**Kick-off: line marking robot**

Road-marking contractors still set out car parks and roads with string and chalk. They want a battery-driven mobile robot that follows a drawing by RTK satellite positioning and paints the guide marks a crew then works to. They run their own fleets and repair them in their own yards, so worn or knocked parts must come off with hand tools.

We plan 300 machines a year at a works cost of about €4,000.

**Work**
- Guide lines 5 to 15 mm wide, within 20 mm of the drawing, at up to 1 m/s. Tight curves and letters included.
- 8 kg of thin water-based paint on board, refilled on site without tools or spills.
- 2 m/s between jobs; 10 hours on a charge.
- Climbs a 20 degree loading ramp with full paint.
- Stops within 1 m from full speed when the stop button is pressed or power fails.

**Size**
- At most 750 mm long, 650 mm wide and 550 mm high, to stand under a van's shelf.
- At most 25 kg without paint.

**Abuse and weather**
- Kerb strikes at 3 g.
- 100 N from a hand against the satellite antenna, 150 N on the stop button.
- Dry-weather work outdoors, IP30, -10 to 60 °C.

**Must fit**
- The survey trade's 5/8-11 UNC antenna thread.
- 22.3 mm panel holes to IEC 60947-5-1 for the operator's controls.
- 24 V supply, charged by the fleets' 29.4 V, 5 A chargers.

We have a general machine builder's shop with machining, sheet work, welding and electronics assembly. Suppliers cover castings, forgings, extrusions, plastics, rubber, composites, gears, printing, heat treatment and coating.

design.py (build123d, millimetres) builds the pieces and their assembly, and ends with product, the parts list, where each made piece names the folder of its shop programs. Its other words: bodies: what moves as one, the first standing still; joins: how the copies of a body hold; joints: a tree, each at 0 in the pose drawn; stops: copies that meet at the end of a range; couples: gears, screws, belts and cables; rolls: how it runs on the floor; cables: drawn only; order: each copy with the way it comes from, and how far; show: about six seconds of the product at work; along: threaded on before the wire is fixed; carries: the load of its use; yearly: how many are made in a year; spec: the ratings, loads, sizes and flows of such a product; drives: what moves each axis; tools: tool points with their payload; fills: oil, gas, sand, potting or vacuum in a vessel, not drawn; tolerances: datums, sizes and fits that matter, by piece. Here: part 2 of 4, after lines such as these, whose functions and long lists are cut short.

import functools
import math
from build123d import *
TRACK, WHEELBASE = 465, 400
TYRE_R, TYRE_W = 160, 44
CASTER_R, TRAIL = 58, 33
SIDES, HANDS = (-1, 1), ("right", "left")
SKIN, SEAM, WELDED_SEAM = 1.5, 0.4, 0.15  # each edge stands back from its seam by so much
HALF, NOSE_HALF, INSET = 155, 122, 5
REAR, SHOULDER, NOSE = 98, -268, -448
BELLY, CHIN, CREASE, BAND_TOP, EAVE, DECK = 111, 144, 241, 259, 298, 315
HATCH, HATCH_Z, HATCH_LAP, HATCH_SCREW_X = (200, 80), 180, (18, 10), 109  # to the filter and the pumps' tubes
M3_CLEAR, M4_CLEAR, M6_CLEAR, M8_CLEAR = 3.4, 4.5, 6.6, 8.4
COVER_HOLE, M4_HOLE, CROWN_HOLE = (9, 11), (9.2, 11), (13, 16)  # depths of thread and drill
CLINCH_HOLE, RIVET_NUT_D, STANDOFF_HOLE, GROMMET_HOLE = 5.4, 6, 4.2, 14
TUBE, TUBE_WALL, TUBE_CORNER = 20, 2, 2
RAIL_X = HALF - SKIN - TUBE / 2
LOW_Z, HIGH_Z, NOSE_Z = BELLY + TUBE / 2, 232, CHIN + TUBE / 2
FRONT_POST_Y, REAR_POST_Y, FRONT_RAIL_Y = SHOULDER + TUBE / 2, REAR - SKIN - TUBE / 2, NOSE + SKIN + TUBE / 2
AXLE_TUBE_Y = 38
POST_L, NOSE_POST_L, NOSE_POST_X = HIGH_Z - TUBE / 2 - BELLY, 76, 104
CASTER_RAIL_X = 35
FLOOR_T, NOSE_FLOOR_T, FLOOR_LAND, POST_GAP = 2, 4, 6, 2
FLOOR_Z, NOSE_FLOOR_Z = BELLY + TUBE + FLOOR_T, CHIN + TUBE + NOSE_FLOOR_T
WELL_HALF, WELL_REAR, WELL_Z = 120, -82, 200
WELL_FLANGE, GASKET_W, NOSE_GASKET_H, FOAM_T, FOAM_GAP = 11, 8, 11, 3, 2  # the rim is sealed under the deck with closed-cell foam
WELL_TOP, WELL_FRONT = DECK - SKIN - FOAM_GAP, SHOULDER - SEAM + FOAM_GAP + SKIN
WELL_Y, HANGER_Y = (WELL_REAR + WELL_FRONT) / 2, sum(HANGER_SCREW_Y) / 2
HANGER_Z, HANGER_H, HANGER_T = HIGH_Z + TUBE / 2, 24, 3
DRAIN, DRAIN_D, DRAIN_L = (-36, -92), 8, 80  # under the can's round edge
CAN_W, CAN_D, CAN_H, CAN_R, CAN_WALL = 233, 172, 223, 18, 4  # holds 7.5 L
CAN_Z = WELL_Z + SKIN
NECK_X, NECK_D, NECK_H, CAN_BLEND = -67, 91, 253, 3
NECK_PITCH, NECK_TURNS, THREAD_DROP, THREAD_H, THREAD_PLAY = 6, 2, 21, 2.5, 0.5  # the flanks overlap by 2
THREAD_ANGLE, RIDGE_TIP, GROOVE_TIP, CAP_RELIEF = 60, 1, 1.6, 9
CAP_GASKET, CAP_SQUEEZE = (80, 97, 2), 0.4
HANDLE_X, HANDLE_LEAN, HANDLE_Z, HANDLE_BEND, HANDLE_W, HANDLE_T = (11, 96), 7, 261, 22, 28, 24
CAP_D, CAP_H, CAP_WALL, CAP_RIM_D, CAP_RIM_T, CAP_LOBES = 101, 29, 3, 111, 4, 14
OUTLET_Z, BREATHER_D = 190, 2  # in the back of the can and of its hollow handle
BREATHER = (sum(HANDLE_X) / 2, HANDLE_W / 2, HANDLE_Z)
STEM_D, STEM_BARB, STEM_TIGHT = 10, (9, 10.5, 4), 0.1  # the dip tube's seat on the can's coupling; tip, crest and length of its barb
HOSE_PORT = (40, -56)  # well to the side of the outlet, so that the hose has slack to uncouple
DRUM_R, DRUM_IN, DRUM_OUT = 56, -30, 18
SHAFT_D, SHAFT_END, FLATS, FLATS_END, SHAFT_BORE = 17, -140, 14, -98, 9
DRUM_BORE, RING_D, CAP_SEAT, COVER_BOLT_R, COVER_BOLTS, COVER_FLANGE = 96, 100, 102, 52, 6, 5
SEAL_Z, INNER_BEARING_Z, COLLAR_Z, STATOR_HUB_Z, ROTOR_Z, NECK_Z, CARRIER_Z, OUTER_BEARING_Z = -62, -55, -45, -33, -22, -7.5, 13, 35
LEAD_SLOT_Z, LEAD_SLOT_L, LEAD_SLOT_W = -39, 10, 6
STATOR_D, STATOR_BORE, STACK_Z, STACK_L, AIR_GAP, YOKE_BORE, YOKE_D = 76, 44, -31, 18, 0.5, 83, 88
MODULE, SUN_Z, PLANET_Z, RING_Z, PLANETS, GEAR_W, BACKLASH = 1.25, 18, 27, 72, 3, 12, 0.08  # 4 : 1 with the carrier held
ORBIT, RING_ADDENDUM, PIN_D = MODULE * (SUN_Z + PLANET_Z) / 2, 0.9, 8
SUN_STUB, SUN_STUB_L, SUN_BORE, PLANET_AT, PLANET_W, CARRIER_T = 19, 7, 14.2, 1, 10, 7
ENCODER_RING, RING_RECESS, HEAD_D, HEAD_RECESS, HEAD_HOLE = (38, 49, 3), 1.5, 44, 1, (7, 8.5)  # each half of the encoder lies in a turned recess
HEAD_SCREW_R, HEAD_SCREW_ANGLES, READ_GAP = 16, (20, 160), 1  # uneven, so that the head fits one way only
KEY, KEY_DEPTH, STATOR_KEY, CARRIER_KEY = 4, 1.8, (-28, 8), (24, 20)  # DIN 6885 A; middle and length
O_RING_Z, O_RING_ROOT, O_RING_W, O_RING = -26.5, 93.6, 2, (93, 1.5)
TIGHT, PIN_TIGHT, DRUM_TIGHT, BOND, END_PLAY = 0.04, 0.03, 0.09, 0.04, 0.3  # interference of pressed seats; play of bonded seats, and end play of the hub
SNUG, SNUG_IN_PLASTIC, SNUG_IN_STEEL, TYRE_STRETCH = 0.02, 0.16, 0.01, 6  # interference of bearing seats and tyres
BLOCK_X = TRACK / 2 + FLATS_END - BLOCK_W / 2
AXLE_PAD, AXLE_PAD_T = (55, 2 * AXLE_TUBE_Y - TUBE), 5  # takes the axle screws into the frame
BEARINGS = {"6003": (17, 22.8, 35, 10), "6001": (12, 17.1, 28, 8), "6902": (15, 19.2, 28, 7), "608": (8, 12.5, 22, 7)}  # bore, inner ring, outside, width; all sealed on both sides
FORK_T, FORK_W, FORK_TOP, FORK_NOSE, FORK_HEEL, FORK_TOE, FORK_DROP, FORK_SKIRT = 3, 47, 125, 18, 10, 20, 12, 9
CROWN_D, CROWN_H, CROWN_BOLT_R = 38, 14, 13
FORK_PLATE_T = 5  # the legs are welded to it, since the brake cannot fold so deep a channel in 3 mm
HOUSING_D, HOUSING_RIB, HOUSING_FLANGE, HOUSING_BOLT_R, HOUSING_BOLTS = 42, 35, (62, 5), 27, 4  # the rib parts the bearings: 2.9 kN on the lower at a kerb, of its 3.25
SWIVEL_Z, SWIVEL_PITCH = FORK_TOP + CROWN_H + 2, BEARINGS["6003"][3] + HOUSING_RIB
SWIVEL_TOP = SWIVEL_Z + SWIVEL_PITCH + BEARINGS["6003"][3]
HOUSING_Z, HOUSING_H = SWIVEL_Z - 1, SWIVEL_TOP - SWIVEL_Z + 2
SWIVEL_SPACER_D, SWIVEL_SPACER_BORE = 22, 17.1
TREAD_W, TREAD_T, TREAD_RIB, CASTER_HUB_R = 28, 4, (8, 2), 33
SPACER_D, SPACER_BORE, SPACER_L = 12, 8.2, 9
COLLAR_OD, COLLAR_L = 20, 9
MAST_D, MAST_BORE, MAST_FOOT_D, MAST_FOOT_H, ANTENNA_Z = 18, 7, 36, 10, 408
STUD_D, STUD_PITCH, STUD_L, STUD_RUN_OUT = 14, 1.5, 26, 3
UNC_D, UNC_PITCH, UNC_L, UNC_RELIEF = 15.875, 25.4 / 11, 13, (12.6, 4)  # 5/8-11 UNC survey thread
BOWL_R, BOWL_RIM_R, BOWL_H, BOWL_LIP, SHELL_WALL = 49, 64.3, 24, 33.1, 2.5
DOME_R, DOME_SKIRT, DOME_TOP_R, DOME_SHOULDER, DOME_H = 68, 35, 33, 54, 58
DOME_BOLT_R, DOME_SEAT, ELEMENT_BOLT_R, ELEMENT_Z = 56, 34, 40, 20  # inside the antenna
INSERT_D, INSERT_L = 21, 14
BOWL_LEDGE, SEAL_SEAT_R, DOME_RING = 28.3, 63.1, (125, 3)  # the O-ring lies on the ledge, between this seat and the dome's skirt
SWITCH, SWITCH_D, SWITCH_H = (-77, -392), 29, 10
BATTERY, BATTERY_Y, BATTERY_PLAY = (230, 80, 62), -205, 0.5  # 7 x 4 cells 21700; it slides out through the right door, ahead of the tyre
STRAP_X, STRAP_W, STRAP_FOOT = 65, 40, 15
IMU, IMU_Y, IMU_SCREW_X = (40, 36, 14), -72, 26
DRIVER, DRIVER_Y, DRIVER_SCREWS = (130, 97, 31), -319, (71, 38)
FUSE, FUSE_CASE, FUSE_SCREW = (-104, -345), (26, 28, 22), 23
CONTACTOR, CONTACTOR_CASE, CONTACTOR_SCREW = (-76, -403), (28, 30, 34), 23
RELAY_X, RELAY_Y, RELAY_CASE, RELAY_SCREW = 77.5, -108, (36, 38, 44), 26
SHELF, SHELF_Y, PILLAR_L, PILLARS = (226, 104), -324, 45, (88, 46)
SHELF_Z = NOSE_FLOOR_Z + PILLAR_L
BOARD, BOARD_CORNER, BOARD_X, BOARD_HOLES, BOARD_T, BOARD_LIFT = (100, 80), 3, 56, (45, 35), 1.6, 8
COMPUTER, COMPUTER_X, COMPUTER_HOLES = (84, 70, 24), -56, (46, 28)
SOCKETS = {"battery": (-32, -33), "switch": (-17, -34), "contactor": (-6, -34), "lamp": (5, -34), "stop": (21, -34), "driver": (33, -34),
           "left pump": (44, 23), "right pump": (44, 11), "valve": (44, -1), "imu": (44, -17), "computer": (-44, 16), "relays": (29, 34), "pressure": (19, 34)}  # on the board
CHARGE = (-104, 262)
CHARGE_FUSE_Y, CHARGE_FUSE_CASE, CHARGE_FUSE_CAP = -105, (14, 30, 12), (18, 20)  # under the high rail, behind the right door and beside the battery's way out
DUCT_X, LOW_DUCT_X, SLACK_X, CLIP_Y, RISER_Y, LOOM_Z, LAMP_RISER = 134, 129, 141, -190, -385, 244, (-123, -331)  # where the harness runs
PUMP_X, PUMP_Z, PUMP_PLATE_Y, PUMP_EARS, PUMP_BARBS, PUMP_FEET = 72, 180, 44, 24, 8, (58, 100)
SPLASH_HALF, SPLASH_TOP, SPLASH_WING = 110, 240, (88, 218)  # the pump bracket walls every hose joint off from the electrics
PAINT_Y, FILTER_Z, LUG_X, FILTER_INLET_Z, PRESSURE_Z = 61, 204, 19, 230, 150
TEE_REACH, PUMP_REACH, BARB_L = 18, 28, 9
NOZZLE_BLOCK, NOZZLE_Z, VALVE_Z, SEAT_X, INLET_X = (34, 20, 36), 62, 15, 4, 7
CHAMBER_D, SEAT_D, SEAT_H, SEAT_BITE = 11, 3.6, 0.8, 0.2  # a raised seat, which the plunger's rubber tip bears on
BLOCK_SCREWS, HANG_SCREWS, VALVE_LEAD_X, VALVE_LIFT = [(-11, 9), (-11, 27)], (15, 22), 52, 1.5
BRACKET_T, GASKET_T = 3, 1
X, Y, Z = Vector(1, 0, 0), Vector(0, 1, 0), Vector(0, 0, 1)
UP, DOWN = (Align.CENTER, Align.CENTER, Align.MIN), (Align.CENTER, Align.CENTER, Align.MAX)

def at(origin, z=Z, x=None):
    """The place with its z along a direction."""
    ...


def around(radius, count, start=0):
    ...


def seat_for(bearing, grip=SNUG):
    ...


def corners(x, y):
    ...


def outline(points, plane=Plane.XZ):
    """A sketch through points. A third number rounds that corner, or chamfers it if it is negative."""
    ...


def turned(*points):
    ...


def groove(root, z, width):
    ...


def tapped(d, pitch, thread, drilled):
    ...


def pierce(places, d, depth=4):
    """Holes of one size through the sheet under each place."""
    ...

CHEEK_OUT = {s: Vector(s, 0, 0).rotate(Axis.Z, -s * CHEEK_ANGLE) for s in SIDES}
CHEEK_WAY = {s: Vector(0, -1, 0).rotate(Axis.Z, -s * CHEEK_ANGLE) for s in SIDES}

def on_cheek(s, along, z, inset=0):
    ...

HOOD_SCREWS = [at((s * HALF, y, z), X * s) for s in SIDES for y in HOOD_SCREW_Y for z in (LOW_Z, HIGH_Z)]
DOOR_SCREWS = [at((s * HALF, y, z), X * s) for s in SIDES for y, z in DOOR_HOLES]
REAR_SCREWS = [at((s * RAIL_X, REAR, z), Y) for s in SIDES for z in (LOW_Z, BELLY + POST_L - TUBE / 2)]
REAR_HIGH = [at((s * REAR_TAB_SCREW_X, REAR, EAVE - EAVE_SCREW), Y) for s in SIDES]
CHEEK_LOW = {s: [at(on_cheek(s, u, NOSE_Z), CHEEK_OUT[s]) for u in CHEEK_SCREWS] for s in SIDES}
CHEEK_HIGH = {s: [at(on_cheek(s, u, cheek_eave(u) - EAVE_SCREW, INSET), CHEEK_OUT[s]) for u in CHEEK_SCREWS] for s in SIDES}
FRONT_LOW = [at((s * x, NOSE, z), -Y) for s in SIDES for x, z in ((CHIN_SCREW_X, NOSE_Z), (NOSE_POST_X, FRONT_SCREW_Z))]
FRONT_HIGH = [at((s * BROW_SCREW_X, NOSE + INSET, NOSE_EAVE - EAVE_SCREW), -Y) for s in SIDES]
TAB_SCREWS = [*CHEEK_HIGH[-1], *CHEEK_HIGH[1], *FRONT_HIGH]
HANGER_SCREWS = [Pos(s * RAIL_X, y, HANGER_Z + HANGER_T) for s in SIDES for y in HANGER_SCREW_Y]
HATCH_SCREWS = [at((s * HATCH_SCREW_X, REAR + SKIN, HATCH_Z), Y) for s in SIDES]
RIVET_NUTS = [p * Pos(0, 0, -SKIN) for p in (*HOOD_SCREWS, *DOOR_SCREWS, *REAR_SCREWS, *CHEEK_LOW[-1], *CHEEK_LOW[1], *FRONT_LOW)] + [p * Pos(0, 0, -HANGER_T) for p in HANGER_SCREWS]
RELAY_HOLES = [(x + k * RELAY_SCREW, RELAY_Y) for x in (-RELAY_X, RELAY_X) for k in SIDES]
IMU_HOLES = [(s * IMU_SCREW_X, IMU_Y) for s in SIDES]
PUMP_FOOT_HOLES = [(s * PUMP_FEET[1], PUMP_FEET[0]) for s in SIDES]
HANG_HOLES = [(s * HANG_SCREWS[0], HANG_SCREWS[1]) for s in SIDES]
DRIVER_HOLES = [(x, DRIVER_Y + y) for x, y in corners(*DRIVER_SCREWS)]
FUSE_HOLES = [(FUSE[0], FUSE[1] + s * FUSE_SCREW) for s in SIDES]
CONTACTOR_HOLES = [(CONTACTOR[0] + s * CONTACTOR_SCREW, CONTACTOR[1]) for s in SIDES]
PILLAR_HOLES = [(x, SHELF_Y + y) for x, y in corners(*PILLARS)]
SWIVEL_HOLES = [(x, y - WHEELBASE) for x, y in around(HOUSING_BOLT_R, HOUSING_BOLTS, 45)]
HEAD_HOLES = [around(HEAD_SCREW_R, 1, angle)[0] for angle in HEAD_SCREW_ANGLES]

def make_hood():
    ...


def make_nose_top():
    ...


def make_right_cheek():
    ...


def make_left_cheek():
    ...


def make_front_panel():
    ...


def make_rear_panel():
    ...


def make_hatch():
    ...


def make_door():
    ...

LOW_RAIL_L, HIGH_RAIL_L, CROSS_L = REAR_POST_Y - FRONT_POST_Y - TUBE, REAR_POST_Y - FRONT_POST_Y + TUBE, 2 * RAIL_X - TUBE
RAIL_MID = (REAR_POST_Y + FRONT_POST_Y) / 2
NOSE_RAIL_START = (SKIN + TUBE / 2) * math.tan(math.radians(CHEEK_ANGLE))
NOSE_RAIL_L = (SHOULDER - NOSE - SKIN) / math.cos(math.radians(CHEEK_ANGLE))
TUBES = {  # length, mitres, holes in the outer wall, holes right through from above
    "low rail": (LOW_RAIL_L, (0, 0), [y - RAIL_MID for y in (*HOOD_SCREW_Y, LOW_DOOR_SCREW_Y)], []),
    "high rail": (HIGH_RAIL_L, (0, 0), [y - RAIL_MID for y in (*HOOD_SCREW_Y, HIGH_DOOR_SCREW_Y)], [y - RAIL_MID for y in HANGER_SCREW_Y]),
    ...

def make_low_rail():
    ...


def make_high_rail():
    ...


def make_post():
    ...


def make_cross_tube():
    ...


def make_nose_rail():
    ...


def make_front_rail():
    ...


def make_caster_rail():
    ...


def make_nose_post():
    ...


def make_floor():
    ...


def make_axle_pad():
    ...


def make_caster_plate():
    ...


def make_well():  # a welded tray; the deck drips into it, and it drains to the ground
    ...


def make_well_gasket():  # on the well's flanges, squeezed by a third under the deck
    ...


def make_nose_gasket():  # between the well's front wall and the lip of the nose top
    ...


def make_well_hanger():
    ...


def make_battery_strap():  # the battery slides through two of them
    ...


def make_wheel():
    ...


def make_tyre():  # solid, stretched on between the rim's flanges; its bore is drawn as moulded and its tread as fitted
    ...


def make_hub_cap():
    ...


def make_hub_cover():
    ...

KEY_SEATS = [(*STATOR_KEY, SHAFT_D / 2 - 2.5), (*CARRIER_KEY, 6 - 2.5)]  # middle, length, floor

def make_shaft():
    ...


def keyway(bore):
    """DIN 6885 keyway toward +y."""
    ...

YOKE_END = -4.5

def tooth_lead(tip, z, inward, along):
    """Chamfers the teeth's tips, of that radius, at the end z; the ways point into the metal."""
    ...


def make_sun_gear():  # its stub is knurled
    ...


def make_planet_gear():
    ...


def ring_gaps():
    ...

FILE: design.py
def make_ring_gear():  # its rim is knurled, since the drum grows away from it when warm
    r = (RING_D + DRUM_TIGHT) / 2
    with BuildPart() as ring:
        revolve(outline([(0, 0), (r, 0, -0.5), (r, GEAR_W), (0, GEAR_W)]), Axis.Z)
        extrude(ring_gaps(), GEAR_W, dir=Z, mode=Mode.SUBTRACT)
        tooth_lead(MODULE * (RING_Z / 2 - RING_ADDENDUM), GEAR_W, 1, -1)
    return ring.part


def carrier_profile():
    nose = OUTER_BEARING_Z - END_PLAY
    return ([(36, CARRIER_Z), (36, CARRIER_Z + CARRIER_T), (12, CARRIER_Z + CARRIER_T), (12, OUTER_BEARING_Z - 2), (8.5, OUTER_BEARING_Z - 2), (8.5, nose)],
            [(6.01, CARRIER_Z, -0.3), (6.01, nose)])


def make_carrier():
    outside, inside = carrier_profile()
    with BuildPart() as carrier:
        revolve(outline(outside + inside[::-1]), Axis.Z)
        keyway(12)
        pierce([Pos(*p, CARRIER_Z) for p in around(ORBIT, PLANETS)], PIN_D, CARRIER_T)
    return carrier.part


CLIP_GROOVE = (6, 0.8)  # DIN 6799


def pin_profile():
    r, tight, shoulder = PIN_D / 2, (PIN_D + PIN_TIGHT) / 2, PLANET_AT + BEARINGS["608"][3]
    return [(r, PLANET_AT - 2.5, -0.4), (r, shoulder), (5.75, shoulder), (5.75, CARRIER_Z), (tight, CARRIER_Z), (tight, CARRIER_Z + CARRIER_T, -0.4)]


def make_planet_pin():
    profile, (root, width) = pin_profile(), CLIP_GROOVE
    with BuildPart() as pin:
        revolve(outline([(0, profile[0][1]), *profile, (0, profile[-1][1])]), Axis.Z)
        groove(root / 2, PLANET_AT - width, width)
    return pin.part


# ======== caster
def make_fork_leg():  # about the swivel's axis, its top at z = 0
    heel, drop = TRAIL + FORK_HEEL, CASTER_R - FORK_TOP
    foot = drop - FORK_DROP
    with BuildPart() as leg:
        extrude(outline([(-FORK_NOSE, 0), (-FORK_NOSE, -FORK_SKIRT, 4), (TRAIL - FORK_TOE, foot, 4), (heel, foot, 4), (heel, 0)], Plane.YZ), FORK_T / 2, both=True)
        pierce([at((0, TRAIL, drop), X)], M8_CLEAR)
    return leg.part


def make_fork_plate():
    with BuildPart() as plate:
        with Locations((0, -FORK_NOSE)):
            Box(FORK_W - 2 * FORK_T, FORK_NOSE + TRAIL + FORK_HEEL, FORK_PLATE_T, align=(Align.CENTER, Align.MIN, Align.MAX))
        pierce([Pos(*p) for p in around(CROWN_BOLT_R, 4, 45)], M4_CLEAR, FORK_PLATE_T)
    return plate.part


def crown_profile():
    shoulder = SWIVEL_Z - FORK_TOP
    return [(CROWN_D / 2, 0, -0.5), (CROWN_D / 2, CROWN_H, -0.5), (11, CROWN_H), (11, shoulder), (8.5, shoulder), (8.5, SWIVEL_TOP - FORK_TOP - 0.5, -0.5)]


def make_crown():
    profile = crown_profile()
    with BuildPart() as crown:
        revolve(outline([(0, 0), *profile, (0, profile[-1][1])]), Axis.Z)
        with Locations((0, 0, profile[-1][1])):
            tapped(6, 1, *CROWN_HOLE)
        with Locations(*[at((*p, 0), -Z) for p in around(CROWN_BOLT_R, 4, 45)]):
            tapped(4, 0.7, *M4_HOLE)
    return crown.part


def housing_profile():
    seat, high = seat_for("6003"), SWIVEL_Z + SWIVEL_PITCH - HOUSING_Z
    low = high - HOUSING_RIB
    r, flange, foot = HOUSING_D / 2, HOUSING_FLANGE[0] / 2, NOSE_FLOOR_Z - HOUSING_Z
    outside = [(r, 0, -0.5), (r, foot), (flange, foot), (flange, foot + HOUSING_FLANGE[1]), (r, foot + HOUSING_FLANGE[1]), (r, HOUSING_H, -0.5)]
    return outside, [(seat, 0, -0.5), (seat, low), (15, low), (15, high), (seat, high), (seat, HOUSING_H, -0.5)]


def make_swivel_housing():
    outside, inside = housing_profile()
    with BuildPart() as housing:
        revolve(outline(outside + inside[::-1]), Axis.Z)
        with Locations(*[(*p, HOUSING_H) for p in around(HOUSING_BOLT_R, HOUSING_BOLTS, 45)]):
            Hole(M4_CLEAR / 2)
    return housing.part


def make_swivel_spacer():  # between the inner rings, as long as the housing's rib
    with BuildPart() as spacer:
        Cylinder(SWIVEL_SPACER_D / 2, HOUSING_RIB, align=DOWN)
        Hole(SWIVEL_SPACER_BORE / 2)
    return spacer.part


def caster_wheel_profile():
    """One half; the other is its mirror image."""
    r, half, seat = CASTER_R - TREAD_T, TREAD_W / 2, seat_for("608", SNUG_IN_PLASTIC)
    return [(r, 0), (r, half), (CASTER_HUB_R, half), (CASTER_HUB_R - 4, half + 2)], [(9.5, 0), (9.5, SPACER_L / 2), (seat, SPACER_L / 2), (seat, half + 2, -0.5)]


def make_caster_wheel():
    outside, inside = caster_wheel_profile()
    r, (width, depth) = CASTER_R - TREAD_T, TREAD_RIB
    with BuildPart() as wheel:
        revolve(outline(outside + inside[::-1]), Axis.Z)
        mirror(about=Plane.XY)
        groove(r - depth, -width / 2, width)
    return wheel.part


def make_caster_tread():  # moulded on to the wheel, which it bonds to
    r, half, (width, depth) = CASTER_R - TREAD_T, TREAD_W / 2, TREAD_RIB
    with BuildPart() as tread:
        revolve(outline([(r, -half), (CASTER_R - 0.4, -half, 2.5), (CASTER_R, 0), (CASTER_R - 0.4, half, 2.5), (r, half), (r, width / 2), (r - depth, width / 2), (r - depth, -width / 2), (r, -width / 2)]), Axis.Z)
    return tread.part


def make_spacer():
    with BuildPart() as spacer:
        Cylinder(SPACER_D / 2, SPACER_L)
        Hole(SPACER_BORE / 2)
    return spacer.part


def collar_profile():
    return [(COLLAR_OD / 2, 0), (COLLAR_OD / 2, COLLAR_L, -1)], [(M8_CLEAR / 2, 0), (M8_CLEAR / 2, 1.5), (7, 1.5), (7, COLLAR_L)]


def make_axle_collar():
    outside, inside = collar_profile()
    with BuildPart() as collar:
        revolve(outline(outside + inside[::-1]), Axis.Z)
    return collar.part


# ======== can, mast and antenna
def thread_turns(crest, tip, z, turns):
    """A right-handed ridge that starts on +y at z, with a tip of that width, and its foot inward."""
    depth = THREAD_H + 0.5
    base = tip + 2 * depth * math.tan(math.radians(THREAD_ANGLE / 2))
    with BuildPart() as ridge:
        with BuildLine():
            helix = Helix(NECK_PITCH, NECK_PITCH * turns, crest, center=(0, 0, z))
        sweep(outline([(crest, z - tip / 2), (crest, z + tip / 2), (crest - depth, z + base / 2), (crest - depth, z - base / 2)]), helix, is_frenet=True)
    return Rot(0, 0, 90) * ridge.part


def creased(part, edge):
    normals = [face.normal_at(edge @ 0.5) for face in part.faces() if any(edge.is_same(other) for other in face.edges())]
    return normals[0].get_angle(normals[-1]) > 3


def can_body(wall=0.0, neck=NECK_H):
    """The can's outside, or with a wall the room in it."""
    left, right = HANDLE_X
    with BuildPart() as body:
        with Locations((0, 0, CAN_H / 2)):
            Box(CAN_W - 2 * wall, CAN_D - 2 * wall, CAN_H - 2 * wall)
        fillet(body.edges(), CAN_R - wall)
        with Locations((NECK_X, 0, neck)):
            Cylinder(NECK_D / 2 - wall, neck - CAN_H + 30, align=DOWN)
        with BuildLine(Plane.XZ) as grip:
            FilletPolyline((left, CAN_H - 22), (left + HANDLE_LEAN, HANDLE_Z), (right - HANDLE_LEAN, HANDLE_Z), (right, CAN_H - 22), radius=HANDLE_BEND)
        with BuildSketch(Plane(origin=grip.line @ 0, x_dir=Y, z_dir=grip.line % 0)):
            RectangleRounded(HANDLE_W - 2 * wall, HANDLE_T - 2 * wall, 10 - wall)
        sweep(path=grip.line)
        roots = body.edges().filter_by_position(Axis.Z, CAN_H - CAN_R, CAN_H).filter_by(lambda edge: creased(body.part, edge))
        fillet(roots, CAN_BLEND + wall)
        if not wall:
            add(Pos(NECK_X, 0, 0) * thread_turns(NECK_D / 2 + THREAD_H, RIDGE_TIP, NECK_H - THREAD_DROP, NECK_TURNS))
    return body.part


def make_can():
    with BuildPart() as can:
        add(can_body())
        add(can_body(CAN_WALL, NECK_H + 1), mode=Mode.SUBTRACT)
        pierce([at((NECK_X, CAN_D / 2, OUTLET_Z), Y)], STUD_D + 0.5, 6)
        pierce([at(BREATHER, Y)], BREATHER_D, 6)
    return can.part


CAP_LIFT = CAP_WALL + CAP_GASKET[2] - CAP_SQUEEZE  # its top above the neck's
CAP_BORE, CAP_ROOT = NECK_D / 2 + THREAD_PLAY, NECK_D / 2 + THREAD_H + THREAD_PLAY
CAP_THREAD_Z = (GROOVE_TIP - RIDGE_TIP) / 2 + THREAD_PLAY * math.tan(math.radians(THREAD_ANGLE / 2)) - 0.05 - THREAD_DROP - CAP_LIFT  # the lower flanks bear


def cap_blank():  # as moulded, its top at z = 0
    r = CAP_D / 2
    with BuildPart() as cap:
        with BuildSketch(Plane.XY.offset(-CAP_RIM_T)):
            Circle(CAP_RIM_D / 2)
            with PolarLocations(CAP_RIM_D / 2 + 10, CAP_LOBES):
                Circle(12, mode=Mode.SUBTRACT)
        extrude(amount=CAP_RIM_T, taper=2)
        revolve(outline([(0, -CAP_RIM_T), (r + 0.25, -CAP_RIM_T), (r, -CAP_H), (0, -CAP_H)]), Axis.Z)
        revolve(outline([(0, -CAP_WALL), (CAP_BORE - 0.15, -CAP_WALL), (CAP_BORE + 0.1, -CAP_H), (0, -CAP_H)]), Axis.Z, mode=Mode.SUBTRACT)
    return cap.part


def make_can_cap():  # the thread's relief also keeps the gasket in
    with BuildPart() as cap:
        add(cap_blank())
        with Locations((0, 0, -CAP_WALL)):
            Cylinder(CAP_ROOT + 0.1, CAP_RELIEF, align=DOWN, mode=Mode.SUBTRACT)
        for k in range(-1, NECK_TURNS + 1):
            add(thread_turns(CAP_ROOT, GROOVE_TIP, CAP_THREAD_Z + k * NECK_PITCH, 1 if k < NECK_TURNS else 0.75), mode=Mode.SUBTRACT)
    return cap.part


def make_cap_gasket():
    bore, outside, thickness = CAP_GASKET
    with BuildPart() as gasket:
        Cylinder(outside / 2, thickness, align=UP)
        Hole(bore / 2)
    return gasket.part


MAST_L = ANTENNA_Z - DECK - MAST_FOOT_H


def mast_profile():
    return [(STUD_D / 2, -STUD_L, -1), (STUD_D / 2, 0), (MAST_D / 2, 0), (MAST_D / 2, MAST_L), (UNC_D / 2, MAST_L), (UNC_D / 2, MAST_L + UNC_L, -1.5)]


def make_mast():
    profile = mast_profile()
    with BuildPart() as mast:
        revolve(outline([(MAST_BORE / 2, profile[0][1]), *profile, (MAST_BORE / 2, profile[-1][1])]), Axis.Z)
        groove(UNC_RELIEF[0] / 2, MAST_L, UNC_RELIEF[1])
    return mast.part


def foot_profile():
    return [(MAST_FOOT_D / 2, 0), (MAST_FOOT_D / 2, 3), (MAST_D / 2 + 3, MAST_FOOT_H)], [(STUD_D / 2 + 0.25, 0), (STUD_D / 2 + 0.25, MAST_FOOT_H)]


def make_mast_foot():
    outside, inside = foot_profile()
    with BuildPart() as foot:
        revolve(outline(outside + inside[::-1]), Axis.Z)
    return foot.part


DOME_BOLTS, ELEMENT_BOLTS = around(DOME_BOLT_R, 4, 45), around(ELEMENT_BOLT_R, 4)
PILOT = 2.3  # for 2.9 tapping screws


def bowl_inside():
    w = SHELL_WALL
    return turned((0, w), (BOWL_R - 1.5, w, 2.5), (SEAL_SEAT_R - 1.8, BOWL_H), (SEAL_SEAT_R - 1.65, BOWL_LIP), (0, BOWL_LIP))


def insert_pocket(bore=0):
    return turned((bore / 2, 0), (INSERT_D / 2, 0), (INSERT_D / 2 - 0.15, INSERT_L), (bore / 2, INSERT_L))


def make_antenna_base():
    with BuildPart() as base:
        revolve(outline([(0, 0), (BOWL_R, 0, 5), (BOWL_RIM_R, BOWL_H), (BOWL_RIM_R + 0.1, BOWL_LEDGE), (SEAL_SEAT_R, BOWL_LEDGE),
                         (SEAL_SEAT_R - 0.1, BOWL_LIP), (0, BOWL_LIP)]), Axis.Z)
        add(bowl_inside(), mode=Mode.SUBTRACT)
        revolve(outline([(0, 1), (INSERT_D / 2 + 2.8, 1), (INSERT_D / 2 + 2.4, INSERT_L + 2), (0, INSERT_L + 2)]), Axis.Z)
        add(insert_pocket(), mode=Mode.SUBTRACT)
        Cone(3.9, 4.1, INSERT_L + 2, align=UP, mode=Mode.SUBTRACT)
        for spots, foot, top, depth in ((ELEMENT_BOLTS, 1, ELEMENT_Z, 17), (DOME_BOLTS, 8, DOME_SEAT - SHELL_WALL, 13)):
            with Locations(*[(*p, foot) for p in spots]):
                Cone(3.3, 3, top - foot, align=UP)
            with Locations(*[(*p, top) for p in spots]):
                Cone(PILOT / 2 - 0.13, PILOT / 2 + 0.05, depth, align=DOWN, mode=Mode.SUBTRACT)
        revolve(outline([(BOWL_R, 0), (DOME_R, 0), (DOME_R, BOWL_H), (BOWL_RIM_R, BOWL_H)]), Axis.Z, mode=Mode.SUBTRACT)
    return base.part


def dome_section(wall=0.0):
    r, skirt, shoulder = DOME_R - wall, DOME_SKIRT - 0.55 * wall, DOME_SHOULDER - wall
    return outline([(0, BOWL_H), (r, BOWL_H), (r - 0.2, skirt, 4 - wall), (DOME_TOP_R, shoulder - 0.05 * wall, 30 - wall), (6, DOME_H - wall, 60 - wall), (0, DOME_H - wall)])


def make_antenna_dome():
    with BuildPart() as dome:
        revolve(dome_section(), Axis.Z)
        revolve(dome_section(SHELL_WALL), Axis.Z, mode=Mode.SUBTRACT)
        with Locations((0, 0, BOWL_H)):
            Cone(DOME_R - SHELL_WALL + 0.8, DOME_R - SHELL_WALL - 0.2, 2, align=UP, mode=Mode.SUBTRACT)  # leads the O-ring in
        with Locations(*[(*p, DOME_SEAT - SHELL_WALL) for p in DOME_BOLTS]):
            Cone(4.8, 5.1, 16, align=UP)
        revolve(dome_section(), Axis.Z, mode=Mode.INTERSECT)
        add(dome_wells(), mode=Mode.SUBTRACT)
    return dome.part


def dome_wells():
    with BuildPart() as wells:
        with Locations(*[(*p, DOME_SEAT) for p in DOME_BOLTS]):
            Cone(2.9, 3.2, 16, align=UP)
            Cylinder(1.6, 2 * SHELL_WALL)
    return wells.part


def make_control_board():
    with BuildPart() as board:
        with BuildSketch():
            RectangleRounded(*BOARD, BOARD_CORNER)
            with Locations(*corners(*BOARD_HOLES)):
                Circle(1.6, mode=Mode.SUBTRACT)
        extrude(amount=BOARD_T)
    return board.part


# ======== bought parts
POWER, SIGNAL, COAX, PORT_H, EAR_T = (10, 8), (8, 6), (6, 6), 4, 3
PORTS = {  # of each unit: place, direction and size of its sockets
    "battery": {"plus": ((-BATTERY[0] / 2, 0, 52), -X, POWER), "minus": ((-BATTERY[0] / 2, 0, 40), -X, POWER), "charge": ((-BATTERY[0] / 2, 24, 46), -X, POWER)},
    "relay": {"motor": ((0, RELAY_CASE[1] / 2, 28.6), Y, POWER), "driver": ((0, -RELAY_CASE[1] / 2, 28.6), -Y, POWER),
              "coil": ((RELAY_CASE[0] / 2, -11, 17), X, SIGNAL), "link": ((-RELAY_CASE[0] / 2, -11, 17), -X, SIGNAL)},
    "fuse": {"in": ((0, FUSE_CASE[1] / 2, 14), Y, POWER), "out": ((-6, -FUSE_CASE[1] / 2, 14), -Y, POWER), "logic": ((7, -FUSE_CASE[1] / 2, 14), -Y, SIGNAL)},
    "contactor": {"in": ((-CONTACTOR_CASE[0] / 2, 0, 14), -X, POWER), "out": ((CONTACTOR_CASE[0] / 2, 0, 14), X, POWER), "coil": ((0, 0, CONTACTOR_CASE[2]), Z, SIGNAL)},
    "driver": {"plus": ((-35, -DRIVER[1] / 2, 14), -Y, POWER), "minus": ((-DRIVER[0] / 2, 27, 10), -X, POWER), "ground": ((26, -DRIVER[1] / 2, 21), -Y, SIGNAL), "bus": ((50, -DRIVER[1] / 2, 21), -Y, SIGNAL),
               **{f"{hand} motor": ((s * DRIVER[0] / 2, 21, 25), X * s, POWER) for s, hand in zip(SIDES, HANDS)},
               **{f"{hand} encoder": ((s * DRIVER[0] / 2, 9, 18), X * s, SIGNAL) for s, hand in zip(SIDES, HANDS)}},
    "computer": {"bus": ((30, SOCKETS["computer"][1], COMPUTER[2]), Z, SIGNAL), "GNSS": ((-14, 18, COMPUTER[2]), Z, COAX), "radio": ((-29, 26, COMPUTER[2]), Z, COAX), "4G": ((6, 6, COMPUTER[2]), Z, COAX)},
    "IMU": {"bus": ((0, 4, IMU[2]), Z, SIGNAL)}}


def sleeve(bore, outside, low, high):
    return turned((bore / 2, low), (outside / 2, low), (outside / 2, high), (bore / 2, high))


def hexagon(across, z=0):
    with BuildSketch(Plane.XY.offset(z)) as sketch:
        RegularPolygon(across / 2, 6, major_radius=False)
    return sketch.sketch


@functools.cache
def screw(kind, d, length):
    across, height, key = {"button": {4: (7.6, 2.2, 2.5), 6: (10.5, 3.3, 4)}, "cap": {3: (5.5, 3, 2.5), 6: (10, 6, 5), 8: (13, 8, 6)}, "pan": {3: (5.6, 2.4, 2), 2.9: (5.5, 2.4, 2)}}[kind][d]
    r = across / 2
    head = {"button": [(r, 0.15 * height), (0.76 * r, 0.85 * height, 0.6 * r), (0.4 * r, height)], "cap": [(r, height, -0.08 * d)], "pan": [(r, 0.5 * height), (0.62 * r, height)]}[kind]
    with BuildPart() as part:
        revolve(outline([(0, -length), (d / 2, -length, -0.1 * d), (d / 2, 0), (r, 0), *head, (0, height)]), Axis.Z)
        extrude(hexagon(key, height), -0.55 * height, mode=Mode.SUBTRACT)
    return part.part


@functools.cache
def nut(d, across, height, collar=0):
    with BuildPart() as part:
        extrude(hexagon(across), height)
        if collar:
            Cylinder(0.45 * across, height + collar, align=UP)
        Cylinder(d / 2, height + collar, align=UP, mode=Mode.SUBTRACT)
    return part.part


@functools.cache
def bearing(name):
    """The inner and the outer ring, standing on z = 0."""
    bore, split_at, outside, width = BEARINGS[name]
    return turned((bore / 2, 0, -0.3), (split_at / 2, 0), (split_at / 2, width), (bore / 2, width, -0.3)), turned((split_at / 2 + 0.1, 0), (outside / 2, 0, -0.3), (outside / 2, width, -0.3), (split_at / 2 + 0.1, width))


def o_ring(bore, cord):
    with BuildPart() as ring:
        Torus((bore + cord) / 2, cord / 2)
    return ring.part


def parallel_key(length):
    with BuildPart() as key:
        with BuildSketch(Plane.XZ):
            SlotOverall(length, KEY, rotation=90)
        extrude(amount=-KEY)
    return key.part


def grommet(sheet, bore=6):
    r, lip = GROMMET_HOLE / 2, GROMMET_HOLE / 2 + 2
    return turned((bore / 2, -sheet / 2 - 2), (r, -sheet / 2 - 2), (r + 0.8, -sheet / 2), (r, -sheet / 2), (r, sheet / 2), (lip, sheet / 2), (lip, sheet / 2 + 2, 1), (bore / 2, sheet / 2 + 2))


def sockets(unit):
    """The unit's sockets, each with its keyed plug in it."""
    for point, out, (width, height) in PORTS[unit].values():
        with Locations(at(point, out, Y if abs(out.X) else X)):
            Box(width, height, PORT_H - 1.5, align=UP)
            Box(width - 1.6, height - 1.6, PORT_H, align=UP)
            Box(1.6, height + 1.6, PORT_H - 1, align=UP)


def eared_box(name, size, base, ear_t, holes, d, fins=0):
    """A cased unit on a base plate with screw holes."""
    with BuildPart() as unit:
        Box(*base, ear_t, align=UP)
        Box(*size, align=UP)
        fillet(unit.edges().filter_by(Axis.Z).group_by(SortBy.LENGTH)[-1], 2)
        pierce([Pos(*p) for p in holes], d)
        if fins:
            with Locations((0, 0, size[2])), GridLocations(size[0] / (fins + 1), 0, fins, 1):
                Box(2, size[1] - 8, 6, align=UP)
        sockets(name)
    return unit.part


def make_imu():
    return eared_box("IMU", IMU, (2 * IMU_SCREW_X + 12, 14), EAR_T, [(s * IMU_SCREW_X, 0) for s in SIDES], M4_CLEAR)


def make_motor_driver():
    return eared_box("driver", DRIVER, (DRIVER[0] + 24, DRIVER[1] - 6), EAR_T, corners(*DRIVER_SCREWS), M4_CLEAR, fins=15)


def make_fuse():
    return eared_box("fuse", FUSE_CASE, (12, 2 * FUSE_SCREW + 10), EAR_T, [(0, s * FUSE_SCREW) for s in SIDES], M4_CLEAR)


def make_charge_fuse():  # in the lead's plus core; the minus core passes beside it, and is not drawn there
    with BuildPart() as holder:
        Box(*CHARGE_FUSE_CASE)
        Box(CHARGE_FUSE_CASE[0], *CHARGE_FUSE_CAP, align=DOWN)
        fillet(holder.edges().filter_by(Axis.X), 2)
    return holder.part


def make_contactor():
    return eared_box("contactor", CONTACTOR_CASE, (2 * CONTACTOR_SCREW + 10, 14), EAR_T, [(s * CONTACTOR_SCREW, 0) for s in SIDES], M4_CLEAR)


def make_brake_relay():
    return eared_box("relay", RELAY_CASE, (2 * RELAY_SCREW + 10, 14), EAR_T, [(s * RELAY_SCREW, 0) for s in SIDES], M4_CLEAR)


def make_navigation_computer():
    return eared_box("computer", COMPUTER, (COMPUTER[0] + 16, COMPUTER[1] - 6), BOARD_T, corners(*COMPUTER_HOLES), M3_CLEAR)


def inline_plug(width, height, length, cable):  # both halves, mated, on their lead
    with BuildPart() as pair:
        Box(width, height, length)
        with Locations((0, height / 2 + 0.5, 0)):
            Box(3, 1, 8)
        Hole(cable / 2)
    return pair.part


def make_hose_clip():  # as crimped on the hose, with its ear
    with BuildPart() as clip:
        add(sleeve(6.4, 7.4, 0, 4))
        with Locations((4.6, 0, 2)):
            Box(2.4, 3, 4)
    return clip.part


def barb(tip, way, length=BARB_L):
    """A 5 mm hose barb that ends at tip and points that way, with its bore."""
    add(at(tip, way) * turned((0, -length), (2.5, -length), (2.5, -2), (2.85, -2), (2.3, 0), (0, 0)))
    with Locations(at(tip, way)):
        Cylinder(1.5, length, align=DOWN, mode=Mode.SUBTRACT)


def cable_clip(width, height):  # self-adhesive, with a loop of that clear size, across y
    with BuildPart() as clip:
        Box(width + 4, 16, 1.5, align=UP)
        with BuildSketch(Plane.XZ):
            with Locations((0, height / 2 + 1.5)):
                RectangleRounded(width + 2.4, height + 2.4, 2)
                RectangleRounded(width, height, 1, mode=Mode.SUBTRACT)
        extrude(amount=2, both=True)
    return clip.part


def make_e_clip():
    with BuildPart() as clip:
        with BuildSketch():
            Circle(6)
            Circle(CLIP_GROOVE[0] / 2, mode=Mode.SUBTRACT)
            Rectangle(7, 5.2, align=(Align.MIN, Align.CENTER), mode=Mode.SUBTRACT)
        extrude(amount=0.7)
    return clip.part


COIL_Z, COIL_L, SLOTS, POLES = STACK_Z - 4, STACK_L + 8, 18, 20


def make_stator():
    with BuildPart() as stator:
        with BuildSketch(Plane.XY.offset(STACK_Z)):
            Circle(STATOR_D / 2)
            Circle(STATOR_BORE / 2, mode=Mode.SUBTRACT)
            with PolarLocations(STATOR_D / 2, SLOTS):
                Rectangle(22, 1.2, mode=Mode.SUBTRACT)
        extrude(amount=STACK_L)
        with BuildSketch(Plane.XY.offset(COIL_Z)):
            with PolarLocations(30.5, SLOTS, 180 / SLOTS):
                Rectangle(10, 7.2)
        extrude(amount=COIL_L)
        with Locations((0, 26, COIL_Z - 1.5)):
            Box(6, 3.2, 5)  # the phases' terminal
    return stator.part


def make_magnet_rotor():
    with BuildPart() as rotor:
        with BuildSketch(Plane.XY.offset(STACK_Z)):
            Circle(YOKE_BORE / 2)
            Circle(STATOR_D / 2 + AIR_GAP, mode=Mode.SUBTRACT)
            with PolarLocations(STATOR_D / 2, POLES):
                Rectangle(10, 1.5, mode=Mode.SUBTRACT)
        extrude(amount=STACK_L)
        add(sleeve(YOKE_BORE, YOKE_D, STACK_Z - 1.5, YOKE_END))
    return rotor.part


def make_lead_bush():  # lines the shaft's slot on +y
    with BuildPart() as bush:
        with BuildSketch(Plane.XZ.offset(-7.5)):
            SlotOverall(LEAD_SLOT_L, LEAD_SLOT_W, rotation=90)
            SlotOverall(LEAD_SLOT_L - 1.6, LEAD_SLOT_W - 1.6, rotation=90, mode=Mode.SUBTRACT)
        extrude(amount=-2.5)
    return bush.part


def make_encoder_head():
    ring_face = COLLAR_Z + 1 + ENCODER_RING[2]
    with BuildPart() as head:
        add(sleeve(24, HEAD_D, STATOR_HUB_Z - BOARD_T, STATOR_HUB_Z))
        with Locations((0, -20, ring_face + READ_GAP)):
            Box(10, 8, STATOR_HUB_Z - BOARD_T - ring_face - READ_GAP, align=UP)  # socket and sensing chip
        pierce([Pos(*p, STATOR_HUB_Z) for p in HEAD_HOLES], M3_CLEAR)
    return head.part


def make_battery():
    with BuildPart() as battery:
        Box(*BATTERY, align=UP)
        fillet(battery.edges(), 3)
        sockets("battery")
    return battery.part


def make_pillar():
    with BuildPart() as pillar:
        extrude(hexagon(7), PILLAR_L)
        Cylinder(2, 8, align=DOWN)
        with Locations((0, 0, PILLAR_L)):
            Hole(2, 11)
    return pillar.part


def make_stop_button():
    return turned((0, -42), (10.5, -42), (10.5, -14), (11, -14), (11, 0), (13.5, 0), (13.5, 3), (12.5, 3), (12.5, 17), (14, 17), (14, 29), (18, 30.5), (18, 35, 2), (0, 37))


def make_main_switch():
    r = SWITCH_D / 2
    return turned((0, -32), (10.5, -32), (10.5, -14), (11, -14), (11, 0), (r, 0), (r, SWITCH_H, 2), (0, SWITCH_H))


def stud_antenna(d, height, edge):
    return turned((0, -16), (STUD_D / 2, -16), (STUD_D / 2, 0), (d / 2, 0), (d / 2, height, edge), (0, height))


def make_antenna_element():
    with BuildPart() as element:
        revolve(outline([(0, -3), (14, -3), (14, 0), (46, 0), (46, 1.6), (30, 1.6), (30, 8), (21, 8), (21, 14), (0, 14)]), Axis.Z)
        pierce([Pos(*p) for p in ELEMENT_BOLTS], 3.2)
    return element.part


PUMP_HEAD, WET_Y = (19, 27), PUMP_PLATE_Y + SKIN  # radius and height; the splash wall's wet face


def make_pump():  # its flange on z = 0, its barbs toward +x
    r, height = PUMP_HEAD
    with BuildPart() as pump:
        with BuildSketch():
            SlotCenterToCenter(2 * PUMP_EARS, 12, rotation=90)
        extrude(amount=3)
        revolve(outline([(0, -48), (14, -48, 2), (14, 0), (r, 0), (r, height, 3), (0, height)]), Axis.Z)
        for s in SIDES:
            barb((PUMP_REACH, s * PUMP_BARBS, PAINT_Y - WET_Y), X, 18)
        revolve(outline([(0, -12), (2.05, -12), (2.05, 6), (15, 6), (15, height - 3), (0, height - 3)]), Axis.Z, mode=Mode.SUBTRACT)
        pierce([Pos(0, s * PUMP_EARS) for s in SIDES], M4_CLEAR)
    return pump.part


def make_pump_rotor():
    with BuildPart() as rotor:
        revolve(outline([(0, -11.9), (2, -11.9), (2, 6.1), (12, 6.1), (12, 8), (2, 8), (2, 22), (12, 22), (12, PUMP_HEAD[1] - 3.1), (0, PUMP_HEAD[1] - 3.1)]), Axis.Z)
        with Locations(*[(*p, 8) for p in around(8.5, 3)]):
            Cylinder(4, 14, align=UP)
    return rotor.part


def lug():
    """Two ears that lie on the splash wall."""
    with Locations((0, WET_Y - PAINT_Y + EAR_T / 2, 0)):
        Box(2 * LUG_X + 12, EAR_T, 14)
    pierce([at((s * LUG_X, WET_Y - PAINT_Y, 0), Y) for s in SIDES], M4_CLEAR)


def make_filter():  # its screw cap faces the hatch
    tee, inlet, back, end = PUMP_Z + PUMP_BARBS - FILTER_Z, FILTER_INLET_Z - FILTER_Z, WET_Y - PAINT_Y, SPLASH_WING[0] - PAINT_Y
    with BuildPart() as strainer:
        add(at((0, 0, 0), Y) * turned((0, back), (12, back), (12, end - 10), (13.5, end - 10), (13.5, end, 2), (0, end)))
        lug()
        with Locations((0, 0, tee - 4.5)):
            Cylinder(5, -tee, align=UP)
        for s in SIDES:
            barb((s * TEE_REACH, 0, tee), X * s, TEE_REACH)
        barb((0, 0, inlet), Z, inlet)
        with Locations((0, 0, tee - 2)):
            Cylinder(2.5, -tee, align=UP, mode=Mode.SUBTRACT)
        add(at((0, 0, 0), Y) * turned((0, back + 4), (10, back + 4), (10, end - 4), (0, end - 4)), mode=Mode.SUBTRACT)
    return strainer.part


PRESSURE_SOCKET_Y = PUMP_PLATE_Y - 5


def make_pressure_switch():  # both pumps deliver through it; its socket stands on the dry side of the wall
    tee, back = PUMP_Z - PUMP_BARBS - PRESSURE_Z, WET_Y - PAINT_Y
    with BuildPart() as switch:
        add(at((0, 0, 0), Y) * turned((0, PRESSURE_SOCKET_Y - PAINT_Y), (5, PRESSURE_SOCKET_Y - PAINT_Y), (5, back), (11, back), (11, 10, 2), (0, 10)))
        lug()
        Cylinder(5, tee + 4.5, align=UP)
        for s in SIDES:
            barb((s * TEE_REACH, 0, tee), X * s, TEE_REACH)
        barb((0, back + 1, tee), -Y, -back - 2.8)
        Cylinder(3, tee + 3, align=UP, mode=Mode.SUBTRACT)
    return switch.part


VALVE_X, INLET_Z, NOZZLE_TOP = NOZZLE_BLOCK[0] / 2 + GASKET_T, NOZZLE_Z + NOZZLE_BLOCK[2] + GASKET_T, NOZZLE_Z - GASKET_T
PLUNGER_L, PLUNGER_TIP, PLUNGER_SEAL = 30, SEAT_X - SEAT_BITE - VALVE_X, (5, 2)


def make_valve():  # bears on its gasket at z = 0; +y is up
    with BuildPart() as valve:
        revolve(outline([(0, -8), (6, -8), (6, 0), (8.5, 0), (8.5, 24), (15, 24), (15, 63, 6), (0, 63)]), Axis.Z)
        with Locations((0, 0, 6)):
            Box(26, 26, 18, align=UP)
        for z, r, reach in ((11, 3.5, -28), (27, 1.5, -24), (VALVE_LEAD_X - VALVE_X, 4, 19)):  # two capped stubs below, and the lead's grip
            with Locations(at((0, 0, z), Y * math.copysign(1, reach))):
                Cylinder(r, abs(reach), align=UP)
        with Locations((0, 0, PLUNGER_TIP)):
            Cylinder(3.05, PLUNGER_L + VALVE_LIFT, align=UP, mode=Mode.SUBTRACT)
    return valve.part


def make_valve_plunger():
    with BuildPart() as plunger:
        Cylinder(3, PLUNGER_L, align=UP)
        Cylinder(PLUNGER_SEAL[0] / 2, PLUNGER_SEAL[1], align=UP, mode=Mode.SUBTRACT)
    return plunger.part


INLET_H = 16

def make_inlet_barb():
    with BuildPart() as fitting:
        extrude(hexagon(8), 5)
        Cylinder(2.5, 7, align=DOWN)
        barb((0, 0, INLET_H), Z, INLET_H)
        Cylinder(1.3, 7, align=DOWN, mode=Mode.SUBTRACT)
    return fitting.part


NOZZLE_L = 20


def make_nozzle():
    return turned((1, 7), (2.5, 7), (2.5, 0), (4, 0), (4, -3), (4.5, -3), (4.5, -NOZZLE_L + 5), (2, -NOZZLE_L), (0.6, -NOZZLE_L), (0.6, -NOZZLE_L + 4), (1, -NOZZLE_L + 5))


OUTLET = Vector(NECK_X, WELL_Y + (CAN_D - CAN_WALL) / 2, CAN_Z + OUTLET_Z)
ELBOW_REACH, ELBOW_ARM, COUPLING_STEM, COUPLING_FLANGE, COUPLING_MOUTH = HOSE_PORT[1] - OUTLET.Y, 18, 21, CAN_WALL / 2 + 1.2, 20


def make_can_coupling():  # about the middle of the can's wall, z outward; the valve in each half shuts as they part, and is not drawn
    tip, crest, length = STEM_BARB
    with BuildPart() as body:
        revolve(outline([(0, -COUPLING_STEM), (tip / 2, -COUPLING_STEM), (crest / 2, length - COUPLING_STEM), (STEM_D / 2, length - COUPLING_STEM), (STEM_D / 2, -12),
                         (STUD_D / 2, -12), (STUD_D / 2, COUPLING_FLANGE), (8.5, COUPLING_FLANGE), (8.5, COUPLING_MOUTH), (0, COUPLING_MOUTH)]), Axis.Z)
        extrude(hexagon(20, COUPLING_FLANGE), 4)
        with Locations((0, -9, COUPLING_MOUTH - 4)):
            Box(10, 7, 7)  # thumb latch
        with Locations((0, 0, COUPLING_MOUTH)):
            CounterBoreHole(2, 4.05, COUPLING_MOUTH - 9)
    return body.part


def make_hose_coupling():
    with BuildPart() as elbow:
        revolve(outline([(0, 9), (4, 9, -0.5), (4, COUPLING_MOUTH), (6, COUPLING_MOUTH), (6, ELBOW_REACH + 5, 2), (0, ELBOW_REACH + 5)]), Axis.Z)
        barb((ELBOW_ARM, 0, ELBOW_REACH), X, ELBOW_ARM)
        Cylinder(2, ELBOW_REACH + 2, align=UP, mode=Mode.SUBTRACT)
    return elbow.part


def make_dip_tube():  # its plain socket is pushed on warm, and is drawn as it is stretched over the coupling's barb
    y, foot = -49, CAN_WALL + 3 - OUTLET_Z
    tip, crest, length = STEM_BARB
    socket = [((d - STEM_TIGHT) / 2, z) for d, z in ((STEM_D, 8), (STEM_D, length), (crest, length), (STEM_D, length * (STEM_D - tip) / (crest - tip)), (STEM_D, 0))]
    with BuildPart() as lance:
        with BuildLine(Plane.YZ) as way:
            FilletPolyline((-COUPLING_STEM, 0), (y, 0), (y, foot + 20), radius=18)
        with BuildSketch(Plane(origin=way.line @ 0, z_dir=way.line % 0)):
            Circle(3.5)
            Circle(2, mode=Mode.SUBTRACT)
        sweep(path=way.line)
        add(at((0, -COUPLING_STEM, 0), Y) * turned((2, 0), (2, -4), (7, -4), (7, 8), *socket))
        add(Pos(0, y, foot) * turned((7, 0), (9, 0), (9, 22), (2, 22), (2, 18), (7, 18)))
    return lance.part


# ======== places
def lay(middle, along, outer):
    return at(middle, Vector(along).cross(outer), along)


FLIP = Rot(180, 0, 0)
HUBS = [at((s * TRACK / 2, 0, TYRE_R), X * s, Y * s) for s in SIDES]
STATIONS = [hub * Rot(0, 0, 360 * k / PLANETS) * Pos(ORBIT, 0, 0) for hub in HUBS for k in range(PLANETS)]
ROTOR_BEARINGS = [hub * Pos(0, 0, ROTOR_Z + k * BEARINGS["6902"][3]) for hub in HUBS for k in range(2)]
SWIVEL, CASTER = Pos(0, -WHEELBASE, FORK_TOP), at((0, TRAIL - WHEELBASE, CASTER_R), X, Y)
SWIVEL_BEARINGS = [Pos(0, -WHEELBASE, SWIVEL_Z + k * SWIVEL_PITCH) for k in range(2)]
CASTER_BEARINGS = [CASTER * Pos(0, 0, z) for z in (-SPACER_L / 2 - BEARINGS["608"][3], SPACER_L / 2)]
PUMPS = [at((s * PUMP_X, WET_Y, PUMP_Z), Y, X * -s) for s in SIDES]
VALVE = at((VALVE_X, 0, NOZZLE_Z + VALVE_Z), X, Y)
ANTENNA, BELOW_FLOOR, BOARD_Z = Pos(0, 0, ANTENNA_Z), FLOOR_Z - FLOOR_T, SHELF_Z + BOARD_LIFT
CHARGE_AT, NECK_TOP = at((CHARGE[0], REAR, CHARGE[1]), Y), [NECK_X, WELL_Y, CAN_Z + NECK_H]
UNITS = {"battery": Pos(0, BATTERY_Y, FLOOR_Z), "fuse": Pos(*FUSE, NOSE_FLOOR_Z), "contactor": Pos(*CONTACTOR, NOSE_FLOOR_Z), "driver": Pos(0, DRIVER_Y, NOSE_FLOOR_Z),
         "computer": Pos(COMPUTER_X, SHELF_Y, BOARD_Z), "IMU": Pos(0, IMU_Y, FLOOR_Z), **{f"{hand} relay": Pos(s * RELAY_X, RELAY_Y, FLOOR_Z) for s, hand in zip(SIDES, HANDS)}}
CHARGE_FUSE_AT = Pos(-RAIL_X, CHARGE_FUSE_Y, HIGH_Z - (TUBE + CHARGE_FUSE_CASE[2]) / 2)
BELOW_PAD = BELOW_FLOOR - AXLE_PAD_T
FLOOR_NUTS = [at((*p, BELOW_FLOOR), -Z) for p in RELAY_HOLES + IMU_HOLES + PUMP_FOOT_HOLES] + [Pos(*p, FLOOR_Z) for p in HANG_HOLES]
NOSE_NUTS = [at((*p, CHIN + TUBE), -Z) for p in DRIVER_HOLES + FUSE_HOLES + CONTACTOR_HOLES + PILLAR_HOLES + SWIVEL_HOLES]
COUPLING, SUCTION_Z, DELIVERY_Z = at(OUTLET, Y, X), PUMP_Z + PUMP_BARBS, PUMP_Z - PUMP_BARBS
BARBS = {"can": at(OUTLET + Vector(ELBOW_ARM, ELBOW_REACH, 0), X, Y), "filter": Pos(0, PAINT_Y, FILTER_INLET_Z),
         "switch": at((0, WET_Y + 1, DELIVERY_Z), -Y, Z), "valve": Pos(INLET_X, 0, INLET_Z + INLET_H),
         **{f"{hand} {end} {level}": at((s * x, PAINT_Y, z), X * s * way, Y) for s, hand in zip(SIDES, HANDS) for level, z in (("suction", SUCTION_Z), ("delivery", DELIVERY_Z))
            for end, x, way in (("tee", TEE_REACH, 1), ("pump", PUMP_X - PUMP_REACH, -1))}}  # their tips
HOSE_CLIPS = [tip * Pos(0, 0, -6.5) for tip in BARBS.values()]

if __name__ == "__main__":
    m4, clinch_nut, rivet_nut = screw("button", 4, 10), turned((2, -0.9), (2.7, -0.9), (2.7, 0), (3.95, 0), (3.95, 2), (2, 2)), sleeve(4, RIVET_NUT_D, -10, 0)
    m4_short, stud_nut, panel_nut = screw("button", 4, 8), nut(STUD_D, 21, 7), nut(22, 26, 4)
    post, cross_tube, low_rail, high_rail, nose_rail, nose_post = make_post(), make_cross_tube(), make_low_rail(), make_high_rail(), make_nose_rail(), make_nose_post()
    wheel, ring_gear, planet, sun_gear, stator = make_wheel(), make_ring_gear(), make_planet_gear(), make_sun_gear(), make_stator()
    assembly = Compound(children=[
        *[lay((s * RAIL_X, RAIL_MID, LOW_Z), Y, X * s) * low_rail for s in SIDES],  # Low rail
        *[lay((s * RAIL_X, RAIL_MID, HIGH_Z), Y, X * s) * high_rail for s in SIDES],  # High rail
        *[lay((s * RAIL_X, y, BELLY + POST_L / 2), Z, out) * post for s in SIDES for y, out in ((FRONT_POST_Y, X * s), (REAR_POST_Y, Y))],  # Post
        *[lay((0, y, z), X, -Z) * cross_tube for y, z in ((FRONT_POST_Y, LOW_Z), (-AXLE_TUBE_Y, LOW_Z), (AXLE_TUBE_Y, LOW_Z), (REAR_POST_Y, LOW_Z), (REAR_POST_Y, HIGH_Z))],  # Cross tube
        *[lay(on_cheek(s, NOSE_RAIL_START + NOSE_RAIL_L / 2, NOSE_Z, SKIN + TUBE / 2), CHEEK_WAY[s], CHEEK_OUT[s]) * nose_rail for s in SIDES],  # Nose rail
        lay((0, FRONT_RAIL_Y, NOSE_Z), X, -Y) * make_front_rail(),  # Front rail-1
        *[lay((s * NOSE_POST_X, FRONT_RAIL_Y, CHIN + TUBE + NOSE_POST_L / 2), Z, -Y) * nose_post for s in SIDES],  # Nose post
        *[lay((s * CASTER_RAIL_X, SHOULDER - TUBES["caster rail"][0] / 2, NOSE_Z), Y, -Z) * make_caster_rail() for s in SIDES],  # Caster rail
        Pos() * make_floor(),  # Floor-1
        *[at((s * BLOCK_X, 0, BELOW_PAD), Z, X * s) * make_axle_pad() for s in SIDES],  # Axle pad
        Pos(0, 0, CHIN + TUBE) * make_caster_plate(),  # Caster plate-1
        *[at((s * STRAP_X, BATTERY_Y, FLOOR_Z), Z, Y) * make_battery_strap() for s in SIDES],  # Battery strap
        *[p * rivet_nut for p in RIVET_NUTS],  # Rivet nut
        *[p * clinch_nut for p in FLOOR_NUTS],  # Floor nut
        *[p * clinch_nut for p in NOSE_NUTS],  # Plate nut

        Pos() * make_hood(),  # Hood-1
        Pos() * make_nose_top(),  # Nose top-1
        Pos() * make_right_cheek(),  # Right cheek-1
        Pos() * make_left_cheek(),  # Left cheek-1
        Pos() * make_front_panel(),  # Front panel-1
        Pos() * make_rear_panel(),  # Rear panel-1
        *[p * Pos(0, 0, -2 * SKIN) * FLIP * clinch_nut for p in HATCH_SCREWS],  # Hatch nut
        at((0, REAR, HATCH_Z), Y, X) * make_hatch(),  # Hatch-1
        *[p * turned((0, -8), (2, -8, -0.4), (2, 0), (8, 0), (8, 3.5, -0.5), (0, 3.5)) for p in HATCH_SCREWS],  # Hatch screw
        *[Pos(s * (HALF - SKIN / 2), 0, 0) * make_door() for s in SIDES],  # Door
        Pos() * make_well(),  # Well-1
        *[at((s * (WELL_HALF + SKIN), HANGER_Y, HANGER_Z), Z, X * s) * make_well_hanger() for s in SIDES],  # Well hanger
        Pos(0, 0, WELL_TOP) * make_well_gasket(),  # Well gasket-1
        at((0, WELL_FRONT - SKIN, WELL_TOP - NOSE_GASKET_H / 2), -Y, X) * make_nose_gasket(),  # Nose gasket-1
        Pos(*DRAIN, FLOOR_Z - FLOOR_T / 2) * grommet(FLOOR_T, DRAIN_D),  # Drain grommet-1
        Pos(*DRAIN, CAN_Z) * turned((3, -DRAIN_L), (DRAIN_D / 2, -DRAIN_L), (DRAIN_D / 2, 0), (6, 0), (6, 0.8), (3, 0.8)),  # Drain tube-1
        *[Pos(s * DUCT_X, HANGER_Y, HANGER_Z + HANGER_T) * cable_clip(8, 44) for s in SIDES],  # Wire saddle
        *[at((s * CROSS_L / 2, CLIP_Y, HIGH_Z), X * -s, Z) * cable_clip(13, 6) for s in SIDES],  # Lead clip
        *[p * Pos(0, 0, -2 * SKIN) * FLIP * clinch_nut for p in TAB_SCREWS],  # Tab nut
        *[p * Pos(0, 0, -2 * SKIN) * FLIP * clinch_nut for p in REAR_HIGH],  # Hood nut
        *[p * m4 for p in HOOD_SCREWS],  # Hood screw
        *[p * m4 for p in DOOR_SCREWS],  # Door screw
        *[p * m4 for p in REAR_SCREWS + REAR_HIGH],  # Rear screw
        *[p * m4 for s in SIDES for p in CHEEK_LOW[s] + CHEEK_HIGH[s]],  # Cheek screw
        *[p * m4 for p in FRONT_LOW + FRONT_HIGH],  # Front screw
        *[p * m4 for p in HANGER_SCREWS],  # Hanger screw

        *[hub * wheel for hub in HUBS],  # Wheel
        *[hub * make_tyre() for hub in HUBS],  # Tyre
        *[hub * make_hub_cap() for hub in HUBS],  # Hub cap
        *[hub * make_hub_cover() for hub in HUBS],  # Hub cover
        *[hub * at((*p, DRUM_IN - COVER_FLANGE), -Z) * screw("cap", 3, 12) for hub in HUBS for p in around(COVER_BOLT_R, COVER_BOLTS)],  # Cover screw
        *[hub * Pos(0, 0, O_RING_Z) * o_ring(*O_RING) for hub in HUBS],  # Cover O-ring
        *[hub * Pos(0, 0, SEAL_Z) * turned((15, 0), (15, 7), (13, 7), (13, 2), (11, 2), (10, 6), (8.4, 5), (9.5, 0)) for hub in HUBS],  # Shaft seal
        *[hub * make_shaft() for hub in HUBS],  # Shaft
        *[hub * Pos(0, 0, LEAD_SLOT_Z) * Rot(0, 0, a) * make_lead_bush() for hub in HUBS for a in (0, 180)],  # Lead bush
        *[hub * Pos(0, 0, SHAFT_END) * turned((3.8, -1.5), (6, -1.5), (6, 0), (SHAFT_BORE / 2, 0), (SHAFT_BORE / 2, 6), (3.8, 6)) for hub in HUBS],  # Shaft bush
        *[hub * Pos(0, 0, INNER_BEARING_Z) * bearing("6003")[0] for hub in HUBS],  # Cover bearing inner
        *[hub * Pos(0, 0, INNER_BEARING_Z) * bearing("6003")[1] for hub in HUBS],  # Cover bearing outer
        *[hub * Pos(0, 0, OUTER_BEARING_Z) * bearing("6001")[0] for hub in HUBS],  # Cap bearing inner
        *[hub * Pos(0, 0, OUTER_BEARING_Z) * bearing("6001")[1] for hub in HUBS],  # Cap bearing outer
        *[hub * Pos(0, KEY_SEATS[0][2], STATOR_KEY[0]) * parallel_key(STATOR_KEY[1]) for hub in HUBS],  # Stator key
